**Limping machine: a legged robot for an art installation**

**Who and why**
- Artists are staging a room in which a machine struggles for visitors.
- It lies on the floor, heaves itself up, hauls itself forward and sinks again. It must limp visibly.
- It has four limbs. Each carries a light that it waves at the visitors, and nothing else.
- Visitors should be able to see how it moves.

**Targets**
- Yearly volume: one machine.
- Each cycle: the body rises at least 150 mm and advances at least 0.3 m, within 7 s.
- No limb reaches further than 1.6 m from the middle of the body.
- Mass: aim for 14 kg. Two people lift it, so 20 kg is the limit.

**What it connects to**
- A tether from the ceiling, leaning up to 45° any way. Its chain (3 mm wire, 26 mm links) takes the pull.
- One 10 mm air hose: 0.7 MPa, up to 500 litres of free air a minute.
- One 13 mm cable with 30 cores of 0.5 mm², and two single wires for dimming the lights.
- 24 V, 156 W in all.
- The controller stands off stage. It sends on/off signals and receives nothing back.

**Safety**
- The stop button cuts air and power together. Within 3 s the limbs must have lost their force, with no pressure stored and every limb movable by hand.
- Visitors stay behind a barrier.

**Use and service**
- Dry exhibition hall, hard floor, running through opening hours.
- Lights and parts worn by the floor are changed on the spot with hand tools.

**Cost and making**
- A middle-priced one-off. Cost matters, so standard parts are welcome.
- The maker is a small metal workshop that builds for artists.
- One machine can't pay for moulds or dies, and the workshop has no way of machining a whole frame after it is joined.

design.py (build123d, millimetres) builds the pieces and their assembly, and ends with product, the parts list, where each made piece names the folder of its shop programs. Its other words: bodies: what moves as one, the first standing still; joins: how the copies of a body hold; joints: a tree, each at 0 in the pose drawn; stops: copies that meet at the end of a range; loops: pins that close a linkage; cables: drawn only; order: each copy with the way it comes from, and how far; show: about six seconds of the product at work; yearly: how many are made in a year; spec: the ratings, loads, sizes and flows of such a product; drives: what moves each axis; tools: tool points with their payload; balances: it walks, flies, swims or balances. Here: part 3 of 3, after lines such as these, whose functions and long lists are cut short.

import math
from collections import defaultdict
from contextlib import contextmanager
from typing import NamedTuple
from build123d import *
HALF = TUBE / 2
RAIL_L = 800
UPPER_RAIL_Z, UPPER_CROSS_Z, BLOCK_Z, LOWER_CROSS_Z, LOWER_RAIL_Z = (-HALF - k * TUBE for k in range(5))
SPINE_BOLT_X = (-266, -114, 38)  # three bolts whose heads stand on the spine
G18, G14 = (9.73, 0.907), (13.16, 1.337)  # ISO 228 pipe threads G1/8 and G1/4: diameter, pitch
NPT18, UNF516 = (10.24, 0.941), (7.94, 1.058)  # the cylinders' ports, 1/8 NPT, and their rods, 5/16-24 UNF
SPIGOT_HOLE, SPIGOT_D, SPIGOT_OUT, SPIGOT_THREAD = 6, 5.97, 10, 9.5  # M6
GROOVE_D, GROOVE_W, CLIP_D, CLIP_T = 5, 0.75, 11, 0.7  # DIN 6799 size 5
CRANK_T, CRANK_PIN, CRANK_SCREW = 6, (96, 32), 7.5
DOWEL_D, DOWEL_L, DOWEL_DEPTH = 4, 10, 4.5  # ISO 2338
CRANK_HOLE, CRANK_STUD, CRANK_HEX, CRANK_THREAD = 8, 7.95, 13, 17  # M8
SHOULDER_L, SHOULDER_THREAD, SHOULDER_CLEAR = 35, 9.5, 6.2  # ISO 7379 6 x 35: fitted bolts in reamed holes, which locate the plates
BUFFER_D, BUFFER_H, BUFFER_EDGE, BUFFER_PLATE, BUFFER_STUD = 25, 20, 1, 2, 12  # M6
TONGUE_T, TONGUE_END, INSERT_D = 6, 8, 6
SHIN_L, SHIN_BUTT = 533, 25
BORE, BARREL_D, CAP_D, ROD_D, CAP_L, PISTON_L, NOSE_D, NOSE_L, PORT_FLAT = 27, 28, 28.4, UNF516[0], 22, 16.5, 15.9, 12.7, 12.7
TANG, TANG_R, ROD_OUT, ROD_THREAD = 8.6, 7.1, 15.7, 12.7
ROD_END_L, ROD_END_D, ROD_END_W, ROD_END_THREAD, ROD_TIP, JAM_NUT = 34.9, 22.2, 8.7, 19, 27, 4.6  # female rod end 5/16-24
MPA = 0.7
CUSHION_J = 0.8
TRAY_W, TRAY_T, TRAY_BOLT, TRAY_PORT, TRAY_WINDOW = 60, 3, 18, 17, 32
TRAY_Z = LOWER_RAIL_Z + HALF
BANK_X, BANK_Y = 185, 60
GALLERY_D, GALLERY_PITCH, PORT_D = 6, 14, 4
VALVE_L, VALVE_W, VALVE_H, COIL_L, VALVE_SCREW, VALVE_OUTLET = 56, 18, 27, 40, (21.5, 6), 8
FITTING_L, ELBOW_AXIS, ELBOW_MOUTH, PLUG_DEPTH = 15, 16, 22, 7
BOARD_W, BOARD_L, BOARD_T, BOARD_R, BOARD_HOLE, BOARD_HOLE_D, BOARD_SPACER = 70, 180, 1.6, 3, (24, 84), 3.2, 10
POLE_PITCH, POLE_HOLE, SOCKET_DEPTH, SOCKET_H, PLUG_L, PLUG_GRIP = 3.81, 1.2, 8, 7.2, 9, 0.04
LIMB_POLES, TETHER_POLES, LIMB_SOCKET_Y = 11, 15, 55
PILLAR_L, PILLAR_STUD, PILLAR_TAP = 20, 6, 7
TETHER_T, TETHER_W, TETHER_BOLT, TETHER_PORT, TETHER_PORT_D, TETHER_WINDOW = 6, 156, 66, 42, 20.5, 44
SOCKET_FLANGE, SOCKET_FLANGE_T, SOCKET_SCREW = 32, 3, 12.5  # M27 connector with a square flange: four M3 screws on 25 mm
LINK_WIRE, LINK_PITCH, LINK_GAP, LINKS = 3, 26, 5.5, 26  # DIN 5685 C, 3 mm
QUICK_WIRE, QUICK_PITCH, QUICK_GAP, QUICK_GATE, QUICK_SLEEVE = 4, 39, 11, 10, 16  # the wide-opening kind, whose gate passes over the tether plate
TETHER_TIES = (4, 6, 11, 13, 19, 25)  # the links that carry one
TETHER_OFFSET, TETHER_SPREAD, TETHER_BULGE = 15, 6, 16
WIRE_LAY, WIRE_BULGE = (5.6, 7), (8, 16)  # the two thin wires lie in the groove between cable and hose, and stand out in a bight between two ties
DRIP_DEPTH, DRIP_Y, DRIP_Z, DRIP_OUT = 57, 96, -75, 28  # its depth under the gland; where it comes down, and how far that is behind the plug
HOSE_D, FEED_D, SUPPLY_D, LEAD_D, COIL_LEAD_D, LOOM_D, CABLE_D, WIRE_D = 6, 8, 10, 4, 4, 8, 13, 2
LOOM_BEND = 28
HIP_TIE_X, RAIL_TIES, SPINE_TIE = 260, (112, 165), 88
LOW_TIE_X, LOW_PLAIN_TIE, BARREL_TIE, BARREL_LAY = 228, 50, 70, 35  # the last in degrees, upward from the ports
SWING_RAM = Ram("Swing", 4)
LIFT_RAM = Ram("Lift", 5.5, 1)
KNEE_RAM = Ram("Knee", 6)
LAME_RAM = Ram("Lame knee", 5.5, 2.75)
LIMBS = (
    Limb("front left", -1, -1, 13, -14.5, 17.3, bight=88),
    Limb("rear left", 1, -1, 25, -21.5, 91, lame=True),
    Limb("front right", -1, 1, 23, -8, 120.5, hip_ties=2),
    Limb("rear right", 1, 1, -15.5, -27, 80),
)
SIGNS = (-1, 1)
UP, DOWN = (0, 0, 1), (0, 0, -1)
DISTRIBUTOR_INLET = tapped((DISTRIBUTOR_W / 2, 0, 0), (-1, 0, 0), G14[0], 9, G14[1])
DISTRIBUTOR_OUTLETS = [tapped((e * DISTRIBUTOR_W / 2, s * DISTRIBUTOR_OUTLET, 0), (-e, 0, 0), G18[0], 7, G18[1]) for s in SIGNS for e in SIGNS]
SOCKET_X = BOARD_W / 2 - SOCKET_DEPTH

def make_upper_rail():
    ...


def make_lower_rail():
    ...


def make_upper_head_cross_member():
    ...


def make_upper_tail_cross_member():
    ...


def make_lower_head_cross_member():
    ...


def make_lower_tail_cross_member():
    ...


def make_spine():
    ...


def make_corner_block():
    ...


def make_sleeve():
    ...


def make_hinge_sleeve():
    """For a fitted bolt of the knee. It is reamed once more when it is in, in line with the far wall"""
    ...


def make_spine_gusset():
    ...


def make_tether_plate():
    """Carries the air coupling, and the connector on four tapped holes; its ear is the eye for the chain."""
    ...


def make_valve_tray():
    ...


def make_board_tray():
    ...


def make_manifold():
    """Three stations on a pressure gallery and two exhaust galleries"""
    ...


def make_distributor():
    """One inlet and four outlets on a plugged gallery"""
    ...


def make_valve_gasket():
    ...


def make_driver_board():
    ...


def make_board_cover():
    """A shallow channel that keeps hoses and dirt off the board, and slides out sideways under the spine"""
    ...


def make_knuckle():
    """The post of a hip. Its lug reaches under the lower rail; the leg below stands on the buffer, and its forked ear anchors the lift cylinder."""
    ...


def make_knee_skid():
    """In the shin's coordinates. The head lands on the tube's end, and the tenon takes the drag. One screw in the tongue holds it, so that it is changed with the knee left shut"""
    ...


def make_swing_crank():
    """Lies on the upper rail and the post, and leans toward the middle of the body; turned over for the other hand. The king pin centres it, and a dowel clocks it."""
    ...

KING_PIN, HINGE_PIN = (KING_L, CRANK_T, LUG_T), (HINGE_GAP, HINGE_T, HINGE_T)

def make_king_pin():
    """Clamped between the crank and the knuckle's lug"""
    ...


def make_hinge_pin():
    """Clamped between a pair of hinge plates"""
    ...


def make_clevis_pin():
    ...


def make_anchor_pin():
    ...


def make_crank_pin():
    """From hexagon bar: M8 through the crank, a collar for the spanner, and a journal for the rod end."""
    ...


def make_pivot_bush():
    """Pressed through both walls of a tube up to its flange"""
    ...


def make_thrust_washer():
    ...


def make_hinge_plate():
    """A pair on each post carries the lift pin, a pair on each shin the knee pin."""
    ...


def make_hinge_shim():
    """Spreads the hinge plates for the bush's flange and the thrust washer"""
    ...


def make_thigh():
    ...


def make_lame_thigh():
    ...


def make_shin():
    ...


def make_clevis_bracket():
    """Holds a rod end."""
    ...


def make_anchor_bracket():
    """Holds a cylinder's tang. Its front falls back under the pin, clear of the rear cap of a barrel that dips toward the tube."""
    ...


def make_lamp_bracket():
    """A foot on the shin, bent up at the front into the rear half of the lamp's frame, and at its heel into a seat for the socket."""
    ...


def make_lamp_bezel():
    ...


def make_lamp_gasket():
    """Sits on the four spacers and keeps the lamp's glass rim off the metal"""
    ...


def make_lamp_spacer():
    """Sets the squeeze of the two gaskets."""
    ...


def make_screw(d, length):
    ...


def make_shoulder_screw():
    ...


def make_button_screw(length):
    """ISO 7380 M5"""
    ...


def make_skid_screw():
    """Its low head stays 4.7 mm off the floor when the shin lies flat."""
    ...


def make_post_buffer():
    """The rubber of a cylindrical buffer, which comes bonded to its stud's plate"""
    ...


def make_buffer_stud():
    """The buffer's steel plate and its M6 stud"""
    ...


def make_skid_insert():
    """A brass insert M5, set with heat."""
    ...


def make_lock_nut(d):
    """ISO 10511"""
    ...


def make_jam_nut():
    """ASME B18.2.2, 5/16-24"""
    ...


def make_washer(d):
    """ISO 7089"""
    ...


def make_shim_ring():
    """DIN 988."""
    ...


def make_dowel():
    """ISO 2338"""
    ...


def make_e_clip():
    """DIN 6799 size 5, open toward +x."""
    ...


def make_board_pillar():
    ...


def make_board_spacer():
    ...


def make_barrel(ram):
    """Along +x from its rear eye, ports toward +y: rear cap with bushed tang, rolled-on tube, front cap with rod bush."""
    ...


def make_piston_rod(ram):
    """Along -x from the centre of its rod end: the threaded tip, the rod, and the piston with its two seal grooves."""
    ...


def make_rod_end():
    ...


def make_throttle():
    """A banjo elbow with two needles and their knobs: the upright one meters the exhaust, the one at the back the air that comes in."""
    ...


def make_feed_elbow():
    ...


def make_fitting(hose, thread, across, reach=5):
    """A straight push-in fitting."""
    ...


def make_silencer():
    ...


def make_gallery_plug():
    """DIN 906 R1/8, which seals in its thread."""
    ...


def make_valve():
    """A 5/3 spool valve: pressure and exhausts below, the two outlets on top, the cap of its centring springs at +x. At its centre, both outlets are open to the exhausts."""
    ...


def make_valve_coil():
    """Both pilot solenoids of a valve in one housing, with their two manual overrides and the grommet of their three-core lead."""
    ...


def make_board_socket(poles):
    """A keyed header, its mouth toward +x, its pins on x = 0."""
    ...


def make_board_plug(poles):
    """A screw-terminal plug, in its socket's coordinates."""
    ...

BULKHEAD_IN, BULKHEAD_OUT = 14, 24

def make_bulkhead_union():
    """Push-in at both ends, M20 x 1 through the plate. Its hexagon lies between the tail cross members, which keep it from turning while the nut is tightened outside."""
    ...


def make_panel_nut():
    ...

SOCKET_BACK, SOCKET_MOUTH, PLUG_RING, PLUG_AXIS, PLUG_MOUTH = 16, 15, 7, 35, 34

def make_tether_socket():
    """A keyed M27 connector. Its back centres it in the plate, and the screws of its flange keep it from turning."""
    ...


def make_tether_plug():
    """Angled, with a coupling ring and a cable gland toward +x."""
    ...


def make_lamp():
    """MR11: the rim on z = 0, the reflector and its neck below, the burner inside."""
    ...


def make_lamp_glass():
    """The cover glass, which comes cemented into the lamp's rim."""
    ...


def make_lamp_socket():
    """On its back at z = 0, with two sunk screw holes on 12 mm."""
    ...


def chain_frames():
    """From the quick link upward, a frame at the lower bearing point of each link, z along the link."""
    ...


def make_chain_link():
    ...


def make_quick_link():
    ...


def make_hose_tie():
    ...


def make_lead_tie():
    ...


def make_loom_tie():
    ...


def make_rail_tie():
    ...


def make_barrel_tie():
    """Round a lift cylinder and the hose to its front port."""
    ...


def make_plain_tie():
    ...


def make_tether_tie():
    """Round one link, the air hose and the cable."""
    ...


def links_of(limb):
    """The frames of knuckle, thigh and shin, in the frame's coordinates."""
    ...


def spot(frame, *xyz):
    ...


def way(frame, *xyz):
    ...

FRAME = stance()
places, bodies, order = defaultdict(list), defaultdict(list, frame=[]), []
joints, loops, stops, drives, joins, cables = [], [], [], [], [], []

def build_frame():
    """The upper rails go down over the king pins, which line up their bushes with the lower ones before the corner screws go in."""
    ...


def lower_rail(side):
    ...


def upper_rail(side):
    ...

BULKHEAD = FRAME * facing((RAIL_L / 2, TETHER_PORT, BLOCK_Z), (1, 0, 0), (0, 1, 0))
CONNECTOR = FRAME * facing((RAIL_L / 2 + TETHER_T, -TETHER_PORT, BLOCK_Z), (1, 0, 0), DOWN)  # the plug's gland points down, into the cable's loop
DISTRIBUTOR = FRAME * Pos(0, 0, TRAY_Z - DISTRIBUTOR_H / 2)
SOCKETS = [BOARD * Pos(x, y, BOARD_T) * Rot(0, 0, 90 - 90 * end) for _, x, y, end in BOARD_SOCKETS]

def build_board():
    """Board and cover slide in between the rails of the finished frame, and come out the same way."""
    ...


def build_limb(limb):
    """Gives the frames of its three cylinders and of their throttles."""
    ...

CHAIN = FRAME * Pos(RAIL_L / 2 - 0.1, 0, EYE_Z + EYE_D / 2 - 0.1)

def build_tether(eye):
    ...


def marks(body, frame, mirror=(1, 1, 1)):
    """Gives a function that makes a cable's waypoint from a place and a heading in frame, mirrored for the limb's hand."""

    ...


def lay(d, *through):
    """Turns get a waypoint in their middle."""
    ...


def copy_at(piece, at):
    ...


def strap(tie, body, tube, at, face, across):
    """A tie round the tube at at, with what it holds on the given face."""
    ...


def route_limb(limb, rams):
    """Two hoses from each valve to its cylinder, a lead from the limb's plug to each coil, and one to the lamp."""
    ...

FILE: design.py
def route_supply():
    """The air hose, the cable and the two wires of the lamp signals come down the chain; inside the frame they go on to the distributor and the board."""
    frame, bulkhead, connector = (marks("frame", at) for at in (FRAME, BULKHEAD, CONNECTOR))

    def at_link(k, across, out=0):
        return marks("frame", CHAIN * chain_frames()[k])((TETHER_OFFSET + out, across, LINK_PITCH if k == LINKS else LINK_PITCH / 2), DOWN)

    def down_chain(across, out=0, bulge=0, ties=()):
        """Through all ties, and bulging between the given ones."""
        between = [(a + b + 1) // 2 for a, b in zip(ties, ties[1:])]
        return [at_link(k, across, out + bulge * (k in between)) for k in sorted([LINKS, *TETHER_TIES, *between], reverse=True)]

    def drip_loop(out=0, wider=0):
        """Comes down beyond the air hose, passes under it and the chain's spare end, and rises into the gland."""
        x, gland = RAIL_L / 2 + TETHER_T + PLUG_AXIS + out, BLOCK_Z - PLUG_MOUTH
        bottom = frame((x + DRIP_OUT / 2, (DRIP_Y - TETHER_PORT) / 2, gland - DRIP_DEPTH - wider), (-0.3, -1, 0))
        return [frame((x + DRIP_OUT, DRIP_Y + wider, DRIP_Z), DOWN), bottom, frame((x, -TETHER_PORT - wider, gland), UP)]

    # Hose and cable each end in a service loop, so that the chain takes the pull whichever way it leans. Further up, too, the cable is longer than the chain.
    hose_loop = [frame((463, -16, -25), (-0.1, -0.3, -1)), frame((506, -48, -108), (1, 0, -0.2)), frame((554, 0, -102), (0, 1, 0.3)), frame((506, 43, -80), (-1, 0, 0.25))]
    lay(SUPPLY_D, *down_chain(-TETHER_SPREAD), *hose_loop, bulkhead((0, 0, BULKHEAD_OUT - 2), DOWN))
    lay(CABLE_D, *down_chain(TETHER_SPREAD, 0, TETHER_BULGE, TETHER_TIES[3:]), *drip_loop())
    for k, bulge in enumerate(WIRE_BULGE):
        lay(WIRE_D, *down_chain(TETHER_SPREAD - WIRE_LAY[1] - k * WIRE_D, WIRE_LAY[0], bulge, TETHER_TIES[1:3]), *drip_loop(CABLE_D / 2 + WIRE_D, (0.5 - k) * WIRE_D))
    lay(SUPPLY_D, bulkhead((0, 0, 2 - BULKHEAD_IN), DOWN), frame((BANK_X + TRAY_W / 2, 4, TRAY_Z - 10), (-1, 0, 0)), marks("frame", DISTRIBUTOR * DISTRIBUTOR_INLET.mouth)((0, 0, FITTING_L - 2), DOWN))

    # Two looms lie under the spine. One drops to the near plug; the other passes the spine's nuts and the cover, and turns back into the far one.
    beside, clear, z = LOOM_D / 2 + 0.1, LOOM_D / 2 + 6, UPPER_CROSS_Z - HALF - LOOM_D / 2 - 0.1
    far, near = (marks("frame", at)((SOCKET_DEPTH + PLUG_L, -beside, 6.5), (-1, 0, 0)) for at in SOCKETS[:2])

    def under_spine(x, y):
        return frame((x, y, z), (-1, 0, 0))

    tied = under_spine(SPINE_TIE, -beside)
    lay(LOOM_D, connector((0, -beside - 1, -SOCKET_BACK), DOWN), under_spine(HIP_TIE_X, -beside), tied, frame(((SPINE_TIE + SOCKET_X + SOCKET_DEPTH + PLUG_L) / 2, -beside, z - 12.8), (-1, 0, -1.75)), near)
    lay(LOOM_D, connector((0, beside + 1, -SOCKET_BACK), DOWN), *(under_spine(x, y) for x, y in ((HIP_TIE_X, beside), (SPINE_TIE, beside), (SPINE_BOLT_X[2], clear), (-SPINE_TIE, beside), (SPINE_BOLT_X[1] - 4, clear))),
        frame((SPINE_BOLT_X[1] - 4, clear, z - 2 * LOOM_BEND)), far)
    up, right = way(FRAME, *UP), way(FRAME, 0, 1, 0)
    for x in (HIP_TIE_X, SPINE_TIE, -SPINE_TIE):
        strap("Loom tie", "frame", ("Spine", FRAME), FRAME * Pos(x, 0, UPPER_CROSS_Z), -up, right)
    for s in SIGNS:
        strap("Plain tie", "frame", ("Upper rail", upper_rail(s)), upper_rail(s), -up, right * s)
        for end in SIGNS:
            strap("Plain tie", "frame", ("Lower rail", lower_rail(s)), lower_rail(s) * Pos(end * LOW_PLAIN_TIE, 0, 0), -up, right * s)


tether_eye = build_frame()
build_board()
for each, cylinders in [(each, build_limb(each)) for each in LIMBS]:
    route_limb(each, cylinders)
build_tether(tether_eye)
route_supply()


def copies(piece, shape):
    return [at * shape for at in places[piece]]


if __name__ == "__main__":
    assembly = Compound(children=[
        *copies("Upper rail", make_upper_rail()),  # Upper rail
        *copies("Lower rail", make_lower_rail()),  # Lower rail
        *copies("Upper head cross member", make_upper_head_cross_member()),  # Upper head cross member
        *copies("Upper tail cross member", make_upper_tail_cross_member()),  # Upper tail cross member
        *copies("Lower head cross member", make_lower_head_cross_member()),  # Lower head cross member
        *copies("Lower tail cross member", make_lower_tail_cross_member()),  # Lower tail cross member
        *copies("Spine", make_spine()),  # Spine
        *copies("Corner block", make_corner_block()),  # Corner block
        *copies("Sleeve", make_sleeve()),  # Sleeve
        *copies("Hinge sleeve", make_hinge_sleeve()),  # Hinge sleeve
        *copies("Spine gusset", make_spine_gusset()),  # Spine gusset
        *copies("Tether plate", make_tether_plate()),  # Tether plate
        *copies("Valve tray", make_valve_tray()),  # Valve tray
        *copies("Board tray", make_board_tray()),  # Board tray
        *copies("Manifold", make_manifold()),  # Manifold
        *copies("Distributor", make_distributor()),  # Distributor
        *copies("Valve gasket", make_valve_gasket()),  # Valve gasket
        *copies("Driver board", make_driver_board()),  # Driver board
        *copies("Board cover", make_board_cover()),  # Board cover
        *copies("Knuckle", make_knuckle()),  # Knuckle
        *copies("Swing crank", make_swing_crank()),  # Swing crank
        *copies("King pin", make_king_pin()),  # King pin
        *copies("Hinge pin", make_hinge_pin()),  # Hinge pin
        *copies("Knee skid", make_knee_skid()),  # Knee skid
        *copies("Crank pin", make_crank_pin()),  # Crank pin
        *copies("Pivot bush", make_pivot_bush()),  # Pivot bush
        *copies("Thrust washer", make_thrust_washer()),  # Thrust washer
        *copies("Hinge plate", make_hinge_plate()),  # Hinge plate
        *copies("Hinge shim", make_hinge_shim()),  # Hinge shim
        *copies("Thigh", make_thigh()),  # Thigh
        *copies("Lame thigh", make_lame_thigh()),  # Lame thigh
        *copies("Shin", make_shin()),  # Shin
        *copies("Clevis bracket", make_clevis_bracket()),  # Clevis bracket
        *copies("Clevis pin", make_clevis_pin()),  # Clevis pin
        *copies("Anchor bracket", make_anchor_bracket()),  # Anchor bracket
        *copies("Anchor pin", make_anchor_pin()),  # Anchor pin
        *copies("Lamp bracket", make_lamp_bracket()),  # Lamp bracket
        *copies("Lamp bezel", make_lamp_bezel()),  # Lamp bezel
        *copies("Lamp gasket", make_lamp_gasket()),  # Lamp gasket
        *copies("Lamp spacer", make_lamp_spacer()),  # Lamp spacer
        *copies("Swing barrel", make_barrel(SWING_RAM)),  # Swing barrel
        *copies("Swing piston rod", make_piston_rod(SWING_RAM)),  # Swing piston rod
        *copies("Lift barrel", make_barrel(LIFT_RAM)),  # Lift barrel
        *copies("Lift piston rod", make_piston_rod(LIFT_RAM)),  # Lift piston rod
        *copies("Knee barrel", make_barrel(KNEE_RAM)),  # Knee barrel
        *copies("Knee piston rod", make_piston_rod(KNEE_RAM)),  # Knee piston rod
        *copies("Lame knee barrel", make_barrel(LAME_RAM)),  # Lame knee barrel
        *copies("Lame knee piston rod", make_piston_rod(LAME_RAM)),  # Lame knee piston rod
        *copies("Rod end", make_rod_end()),  # Rod end
        *copies("Jam nut", make_jam_nut()),  # Jam nut
        *copies("Throttle", make_throttle()),  # Throttle
        *copies("Valve", make_valve()),  # Valve
        *copies("Valve coil", make_valve_coil()),  # Valve coil
        *copies("Feed elbow", make_feed_elbow()),  # Feed elbow

        *copies("Silencer", make_silencer()),  # Silencer
        *copies("Gallery plug", make_gallery_plug()),  # Gallery plug
        *copies("Bulkhead union", make_bulkhead_union()),  # Bulkhead union
        *copies("Panel nut", make_panel_nut()),  # Panel nut
        *copies("Tether socket", make_tether_socket()),  # Tether socket
        *copies("Tether plug", make_tether_plug()),  # Tether plug
        *copies("Quick link", make_quick_link()),  # Quick link
        *copies("Chain link", make_chain_link()),  # Chain link
        *copies("Lamp", make_lamp()),  # Lamp
        *copies("Lamp glass", make_lamp_glass()),  # Lamp glass
        *copies("Lamp socket", make_lamp_socket()),  # Lamp socket
        *copies("Board spacer", make_board_spacer()),  # Board spacer
        *copies("Board pillar", make_board_pillar()),  # Board pillar
        *copies("Shoulder screw", make_shoulder_screw()),  # Shoulder screw
        *copies("Post buffer", make_post_buffer()),  # Post buffer
        *copies("Buffer stud", make_buffer_stud()),  # Buffer stud
        *copies("Skid screw", make_skid_screw()),  # Skid screw
        *copies("Skid insert", make_skid_insert()),  # Skid insert
        *copies("Shim ring", make_shim_ring()),  # Shim ring
        *copies("Dowel", make_dowel()),  # Dowel
        *copies("Rail tie", make_rail_tie()),  # Rail tie
        *copies("Barrel tie", make_barrel_tie()),  # Barrel tie
        *copies("Hose tie", make_hose_tie()),  # Hose tie
        *copies("Lead tie", make_lead_tie()),  # Lead tie
        *copies("Loom tie", make_loom_tie()),  # Loom tie
        *copies("Plain tie", make_plain_tie()),  # Plain tie
        *copies("Tether tie", make_tether_tie()),  # Tether tie
        *copies("E-clip", make_e_clip()),  # E-clip
        *copies("Valve fitting", make_fitting(HOSE_D, G18, 13)),  # Valve fitting
        *copies("Feed fitting", make_fitting(FEED_D, G18, 14)),  # Feed fitting
        *copies("Inlet fitting", make_fitting(SUPPLY_D, G14, 17, 6.5)),  # Inlet fitting
        *copies("Loom socket", make_board_socket(TETHER_POLES)),  # Loom socket
        *copies("Loom plug", make_board_plug(TETHER_POLES)),  # Loom plug
        *copies("Limb socket", make_board_socket(LIMB_POLES)),  # Limb socket
        *copies("Limb plug", make_board_plug(LIMB_POLES)),  # Limb plug
        *copies("Screw M3x6", make_screw(3, 6)),  # Screw M3x6
        *copies("Screw M3x8", make_screw(3, 8)),  # Screw M3x8
        *copies("Screw M3x16", make_screw(3, 16)),  # Screw M3x16
        *copies("Screw M3x35", make_screw(3, 35)),  # Screw M3x35
        *copies("Screw M5x10", make_screw(5, 10)),  # Screw M5x10
        *copies("Screw M5x12", make_screw(5, 12)),  # Screw M5x12
        *copies("Screw M5x16", make_screw(5, 16)),  # Screw M5x16
        *copies("Screw M5x35", make_screw(5, 35)),  # Screw M5x35
        *copies("Screw M5x40", make_screw(5, 40)),  # Screw M5x40
        *copies("Screw M5x65", make_screw(5, 65)),  # Screw M5x65
        *copies("Button screw M5x35", make_button_screw(35)),  # Button screw M5x35
        *copies("Lock nut M3", make_lock_nut(3)),  # Lock nut M3
        *copies("Lock nut M5", make_lock_nut(5)),  # Lock nut M5
        *copies("Lock nut M6", make_lock_nut(6)),  # Lock nut M6
        *copies("Lock nut M8", make_lock_nut(8)),  # Lock nut M8
        *copies("Washer M5", make_washer(5)),  # Washer M5
        *copies("Washer M6", make_washer(6)),  # Washer M6
    ])


def made(material, finish, *names, **more):
    return {name: {"folder": name.lower().replace(" ", "_"), "material": material, "finish": finish, **more} for name in names}


def thread(male, size, start, end):
    return {"male": male, "d": size[0], "pitch": size[1], "from": start, "to": end}


def unit(name, finish, material, grams, *threads, **more):
    return {"bought": name, "finish": finish, "material": material, "grams": grams, **({"threads": list(threads)} if threads else {}), **more}


def ram_pieces(ram):
    extra = f", {ram.extra:g} inch extra rod" * bool(ram.extra)
    name = f"double-acting round air cylinder, 1-1/16 inch bore, {ram.inches:g} inch stroke{extra}, rear pivot with bronze bush, air cushions of {CUSHION_J} J, 1.7 MPa"
    ports = [thread(False, NPT18, (x, PORT_FLAT, 0), (x, PORT_FLAT - 6.5, 0)) for x in ram.ports]
    return {
        f"{ram.name} barrel": unit(name, "stainless steel", "stainless steel 304", round(85 + 0.48 * ram.stroke), *ports),
        f"{ram.name} piston rod": unit(name, "chrome", "stainless steel 304", round(0.39 * (ram.shut - TANG - CAP_L - ROD_TIP) + 10), thread(True, UNF516, (-ROD_TIP, 0, 0), (-ROD_TIP - ROD_THREAD, 0, 0))),
    }


def pivot_threads(journal, upper, lower):
    tips = [(s, journal / 2 + thickness + SPIGOT_OUT) for s, thickness in zip(SIGNS, (lower, upper))]
    return [thread(True, (6, 1), (0, 0, s * tip), (0, 0, s * (tip - SPIGOT_THREAD))) for s, tip in tips]


PIPE_STUD = thread(True, G18, (0, 0, 0), (0, 0, -5))
VALVE = "5/3 solenoid valve, exhaust centre, spring centred, G1/8, twin pilot solenoids at one end, each 24 V 1.5 W for continuous duty"
LAMP = "halogen reflector lamp MR11 with cover glass, GU4, 12 V 10 W"
BUFFER = f"cylindrical rubber buffer {BUFFER_D} x {BUFFER_H} with one stud M6 x {BUFFER_STUD}, natural rubber 55 Shore A"
ALUMINIUM, BLACK = "aluminium", "#1c1c1e paint"
pieces = {
    **made("aluminium 6063-T6", ALUMINIUM, "Upper rail", "Lower rail", "Upper head cross member", "Upper tail cross member", "Lower head cross member", "Lower tail cross member", "Spine", "Thigh", "Lame thigh", "Shin"),
    **made("aluminium 6061-T6", ALUMINIUM, "Corner block", "Sleeve", "Hinge sleeve", "Spine gusset", "Tether plate", "Valve tray", "Board tray", "Knuckle", "Swing crank", "Hinge plate", "Hinge shim", "Clevis bracket", "Anchor bracket", "Lamp spacer"),
    **made("aluminium 6061-T6", "black anodised aluminium", "Manifold", "Distributor"),
    **made("aluminium 5052-H32", ALUMINIUM, "Lamp bracket", "Lamp bezel"),
    **made("aluminium 5052-H32", BLACK, "Board cover"),
    **made("stainless steel 303", "stainless steel", "Clevis pin", "Anchor pin"),
    **made("stainless steel 303", "stainless steel", "King pin", threads=pivot_threads(*KING_PIN)),
    **made("stainless steel 303", "stainless steel", "Hinge pin", threads=pivot_threads(*HINGE_PIN)),
    **made("stainless steel 303", "stainless steel", "Crank pin", threads=[thread(True, (8, 1.25), (0, 0, CRANK_THREAD), (0, 0, CRANK_T - 2))]),
    **made("phosphor bronze", "bronze", "Pivot bush"),
    **made("acetal (POM)", "white plastic", "Thrust washer"),
    **made("acetal (POM)", "black plastic", "Knee skid"),
    **made("rubber NBR", "black rubber", "Valve gasket"),
    **made("silicone", "light grey rubber", "Lamp gasket"),
    **made("FR4", "green", "Driver board"),
    **{name: piece for ram in (SWING_RAM, LIFT_RAM, KNEE_RAM, LAME_RAM) for name, piece in ram_pieces(ram).items()},
    "Rod end": unit("spherical rod end, female 5/16-24 UNF, 5/16 inch bore", "zinc steel", "steel C45", 36, thread(False, UNF516, (-ROD_END_L, 0, 0), (ROD_END_THREAD - ROD_END_L, 0, 0))),
    "Jam nut": unit("jam nut 5/16-24 UNF", "zinc steel", "mild steel S235", 3, thread(False, UNF516, (0, 0, 0), (0, 0, JAM_NUT))),
    "Throttle": unit("dual throttle elbow, meter-in and meter-out, 1/8 NPT to 6 mm push-in", "nickel", "brass C360", 18, thread(True, NPT18, (0, 0, 0), (0, 0, -5))),
    "Valve": unit(VALVE, "dark grey paint", "aluminium A380", 56, *(thread(False, G18, (s * VALVE_OUTLET, 0, VALVE_H), (s * VALVE_OUTLET, 0, VALVE_H - 7)) for s in SIGNS)),
    "Valve coil": unit(VALVE, "black plastic", "PA6-GF30", 42),
    "Valve fitting": unit("push-in fitting G1/8 to 6 mm, with inner hexagon", "nickel", "brass C360", 7, PIPE_STUD),
    "Feed fitting": unit("push-in fitting G1/8 to 8 mm", "nickel", "brass C360", 9, PIPE_STUD),
    "Feed elbow": unit("swivel push-in elbow G1/8 to 8 mm", "black plastic", "brass C360", 12, PIPE_STUD),
    "Inlet fitting": unit("push-in fitting G1/4 to 10 mm", "nickel", "brass C360", 16, thread(True, G14, (0, 0, 0), (0, 0, -6.5))),
    "Silencer": unit("sintered silencer G1/8", "bronze", "sintered bronze", 7, PIPE_STUD),
    "Gallery plug": unit("taper plug DIN 906 R1/8, thread coated with sealant", "nickel", "brass C360", 4, thread(True, G18, (0, 0, 0), (0, 0, -PLUG_DEPTH))),
    "Bulkhead union": unit("bulkhead push-in union 10 mm, M20 x 1", "nickel", "brass C360", 45, thread(True, (20, 1), (0, 0, 0), (0, 0, BULKHEAD_OUT - 3))),
    "Panel nut": unit("panel nut M20 x 1", "nickel", "brass C360", 8, thread(False, (20, 1), (0, 0, 0), (0, 0, 5))),
    "Tether socket": unit("M27 panel connector with square flange, 32 poles, 8 A", "nickel", "zinc", 50, thread(True, (27, 1), (0, 0, SOCKET_MOUTH), (0, 0, SOCKET_FLANGE_T + 2))),
    "Tether plug": unit("M27 angled cable plug, 32 poles, 8 A, its gland's insert for one cable and two wires", "dark grey paint", "zinc", 105, thread(False, (27, 1), (0, 0, PLUG_RING), (0, 0, SOCKET_MOUTH + 0.2))),
    "Quick link": unit(f"wide-opening quick link 4 mm, gate {QUICK_GATE} mm", "zinc steel", "mild steel S235", 14),
    "Chain link": unit("long-link chain DIN 5685 C 3 x 26", "zinc steel", "mild steel S235", 4),
    "Lamp": unit(LAMP, "chrome", "glass", 10),
    "Lamp glass": unit(LAMP, "clear", "glass", 2),
    "Lamp socket": unit("ceramic lamp socket GU4 with two screw holes and silicone leads, 2 A", "white ceramic", "ceramic", 6),
    "Loom socket": unit(f"board header 3.81 mm, {TETHER_POLES} poles, 8 A", "green plastic", "PA6", 4),
    "Loom plug": unit(f"screw-terminal plug 3.81 mm, {TETHER_POLES} poles, 8 A, coded", "green plastic", "PA6", 11),
    "Limb socket": unit(f"board header 3.81 mm, {LIMB_POLES} poles, 8 A", "green plastic", "PA6", 3),
    "Limb plug": unit(f"screw-terminal plug 3.81 mm, {LIMB_POLES} poles, 8 A", "green plastic", "PA6", 8),
    "Board spacer": unit("hexagon spacer M3 x 10, tapped through", "nickel", "brass C360", 2, thread(False, (3, 0.5), (0, 0, 0), (0, 0, BOARD_SPACER))),
    "Board pillar": unit(f"hexagon spacer M3 x {PILLAR_L}, male and female", "nickel", "brass C360", 4, thread(True, (3, 0.5), (0, 0, 0), (0, 0, -PILLAR_STUD)), thread(False, (3, 0.5), (0, 0, PILLAR_L), (0, 0, PILLAR_L - PILLAR_TAP))),
    "Shoulder screw": unit("shoulder screw ISO 7379 6 x 35, M5", "zinc steel", "alloy steel 42CrMo4", 11, thread(True, (5, 0.8), (0, 0, -SHOULDER_L - 2), (0, 0, -SHOULDER_L - SHOULDER_THREAD))),
    "Shim ring": unit("shim rings DIN 988 10 x 16, 1.5 mm in all", "bright steel", "spring steel", 1.5),
    "Post buffer": unit(BUFFER, "black rubber", "rubber NR", 10),
    "Buffer stud": unit(BUFFER, "zinc steel", "mild steel S235", 10, thread(True, (6, 1), (0, 0, 0), (0, 0, BUFFER_STUD))),
    "Skid screw": {"bought": "ISO7380 M5x8", "finish": "blackened steel"},
    "Skid insert": {"bought": f"INSERT M5x{TONGUE_T}"},
    "Dowel": {"bought": f"ISO2338 {DOWEL_D}x{DOWEL_L}"},
    "E-clip": {"bought": f"DIN6799 {GROOVE_D}", "flexible": True},
    **{name: unit("cable tie 4.8 x 200", "black plastic", "PA6", 1, flexible=True) for name in ("Hose tie", "Lead tie", "Loom tie", "Rail tie", "Barrel tie", "Plain tie", "Tether tie")},
    **{name: {"bought": f"{standard} {name.split()[-1]}", "finish": "zinc steel"} for word, standard in (("Screw M", "ISO4762"), ("Button screw M", "ISO7380"), ("Lock nut M", "ISO10511"), ("Washer M", "ISO7089")) for name in places if name.startswith(word)},
}


LOW, HIGH = 0, 1
RANGES = {joint["name"]: joint["range"] for joint in joints}


def posture(ahead, lift, knee):
    """Ahead is outward for a front limb, and inward for a rear one."""
    ends = [(limb, kind, end) for limb in LIMBS for kind, end in (("swing", HIGH if ahead == (limb.end < 0) else LOW), ("lift", lift), ("knee", knee))]
    return {f"{limb.name} {kind}": RANGES[f"{limb.name} {kind}"][end] for limb, kind, end in ends}


def air(inlet, outlet, bore):
    return {"of": "air", "bar": 10 * MPA, "in": spot(inlet, 0, 0, 1), "out": spot(outlet, 0, 0, 1), "bore": bore}


product = {
    "name": "Limping machine, a pneumatic four-limbed robot for an art installation",
    "yearly": 1,
    "pieces": pieces,
    "bodies": bodies,
    "joins": joins,
    "joints": joints,
    "loops": loops,
    "stops": stops,
    "drives": drives,
    # The limbs carry nothing; the points give their reach.
    "tools": [{"on": copy_at("Shin", shin), "at": spot(shin, SHIN_L, 0, 0), "payload_kg": 0} for shin in (FRAME * links_of(limb)[2] for limb in LIMBS)],
    "balances": True,  # it heaves itself along on its knee skids, and sinks onto the buffers of its hip posts when the air is gone
    # Supply, all from the cabinet off the stage, down the tether:
    #   air, 0.7 MPa, 410 l/min if every cylinder cycles once in two seconds: soft-start dump valve, 10 mm hose, bulkhead union, distributor, four 8 mm hoses, manifolds.
    #   24 V, 6.5 A (156 W): 30-core cable of 0.5 mm2 with two feed and two return cores, M27 connector, two looms, plugs J1 and J2. The board fuses two rails:
    #     valves, 0.8 A with one coil of each on: 2 A time-lag;
    #     lamps, 1.7 A hot and 3 A at the most from cold: 3.15 A time-lag. Both together ask 3.8 A at the most, and the coils keep 22 V on 15 m of cable.
    # Of the other cores, 24 carry the coil signals and two are spare. The two lamp signals come from the dimmer on two single wires of 0.5 mm2, to the same connector.
    # Each cylinder: a 5/3 exhaust-centre valve with two 6 mm hoses. Each of its two coils (24 V, 63 mA) has a BC817 with a pull-down at its base, and a flyback diode; a three-core lead from the limb's plug feeds both.
    # Each lamp (12 V, 0.83 A): a two-core lead from the limb's plug. Two lamps lie in series on one MOSFET, which a shunt and a BC817 limit to 1.5 A while the filaments are cold.
    # The stop button at the cabinet cuts the 24 V and opens the dump valve. As with a blown fuse or a pulled plug, springs centre all spools, for which they need no pilot air.
    # Both sides of every cylinder then vent through their meter-out needles and the silencers: a stalled rod is down to a tenth of its force in 2 s,
    # the body sinks onto its post buffers, and the limbs can be moved by hand. No air stays in the machine, at night or for service either.
    # From empty, the controller holds the line at 0.2 MPa, and folds and raises the limbs against their weight through the meter-in needles. Only then does the pressure rise,
    # so that every stroke at full pressure has a charged chamber to meter out. There are no brakes, encoders or sensors on board.
    # The limbs are unguarded and can pinch: visitors are kept outside their sweep.
    "cables": cables,
    "order": order,
    # Lying on its posts, the machine reaches ahead, folds its knees and heaves itself 188 mm up on all four, hauls itself 0.4 m on, and sinks again.
    # The heave takes 1.4 s, and 1.8 s for a limb that bears half the weight. The lame knee folds less and stands 12 mm longer, so the body rocks over it.
    "show": [
        {"light": True, "move": posture(ahead=True, lift=HIGH, knee=LOW), "seconds": 1.4},
        {"move": posture(ahead=True, lift=LOW, knee=HIGH), "seconds": 2},
        {"light": False, "move": posture(ahead=False, lift=LOW, knee=HIGH), "seconds": 1.4},
        {"light": True, "move": posture(ahead=False, lift=HIGH, knee=HIGH), "seconds": 1.2},
    ],
    "spec": {
        "grams": 14000,
        "volts": 24,
        "watts": 156,
        "flows": [air(DISTRIBUTOR * DISTRIBUTOR_INLET.mouth, DISTRIBUTOR * DISTRIBUTOR_OUTLETS[0].mouth, GALLERY_D - 1)],
        "loads": [{"in": copy, "bar": 10 * MPA} for copy in ("Manifold-1", "Distributor-1")],
    },
}
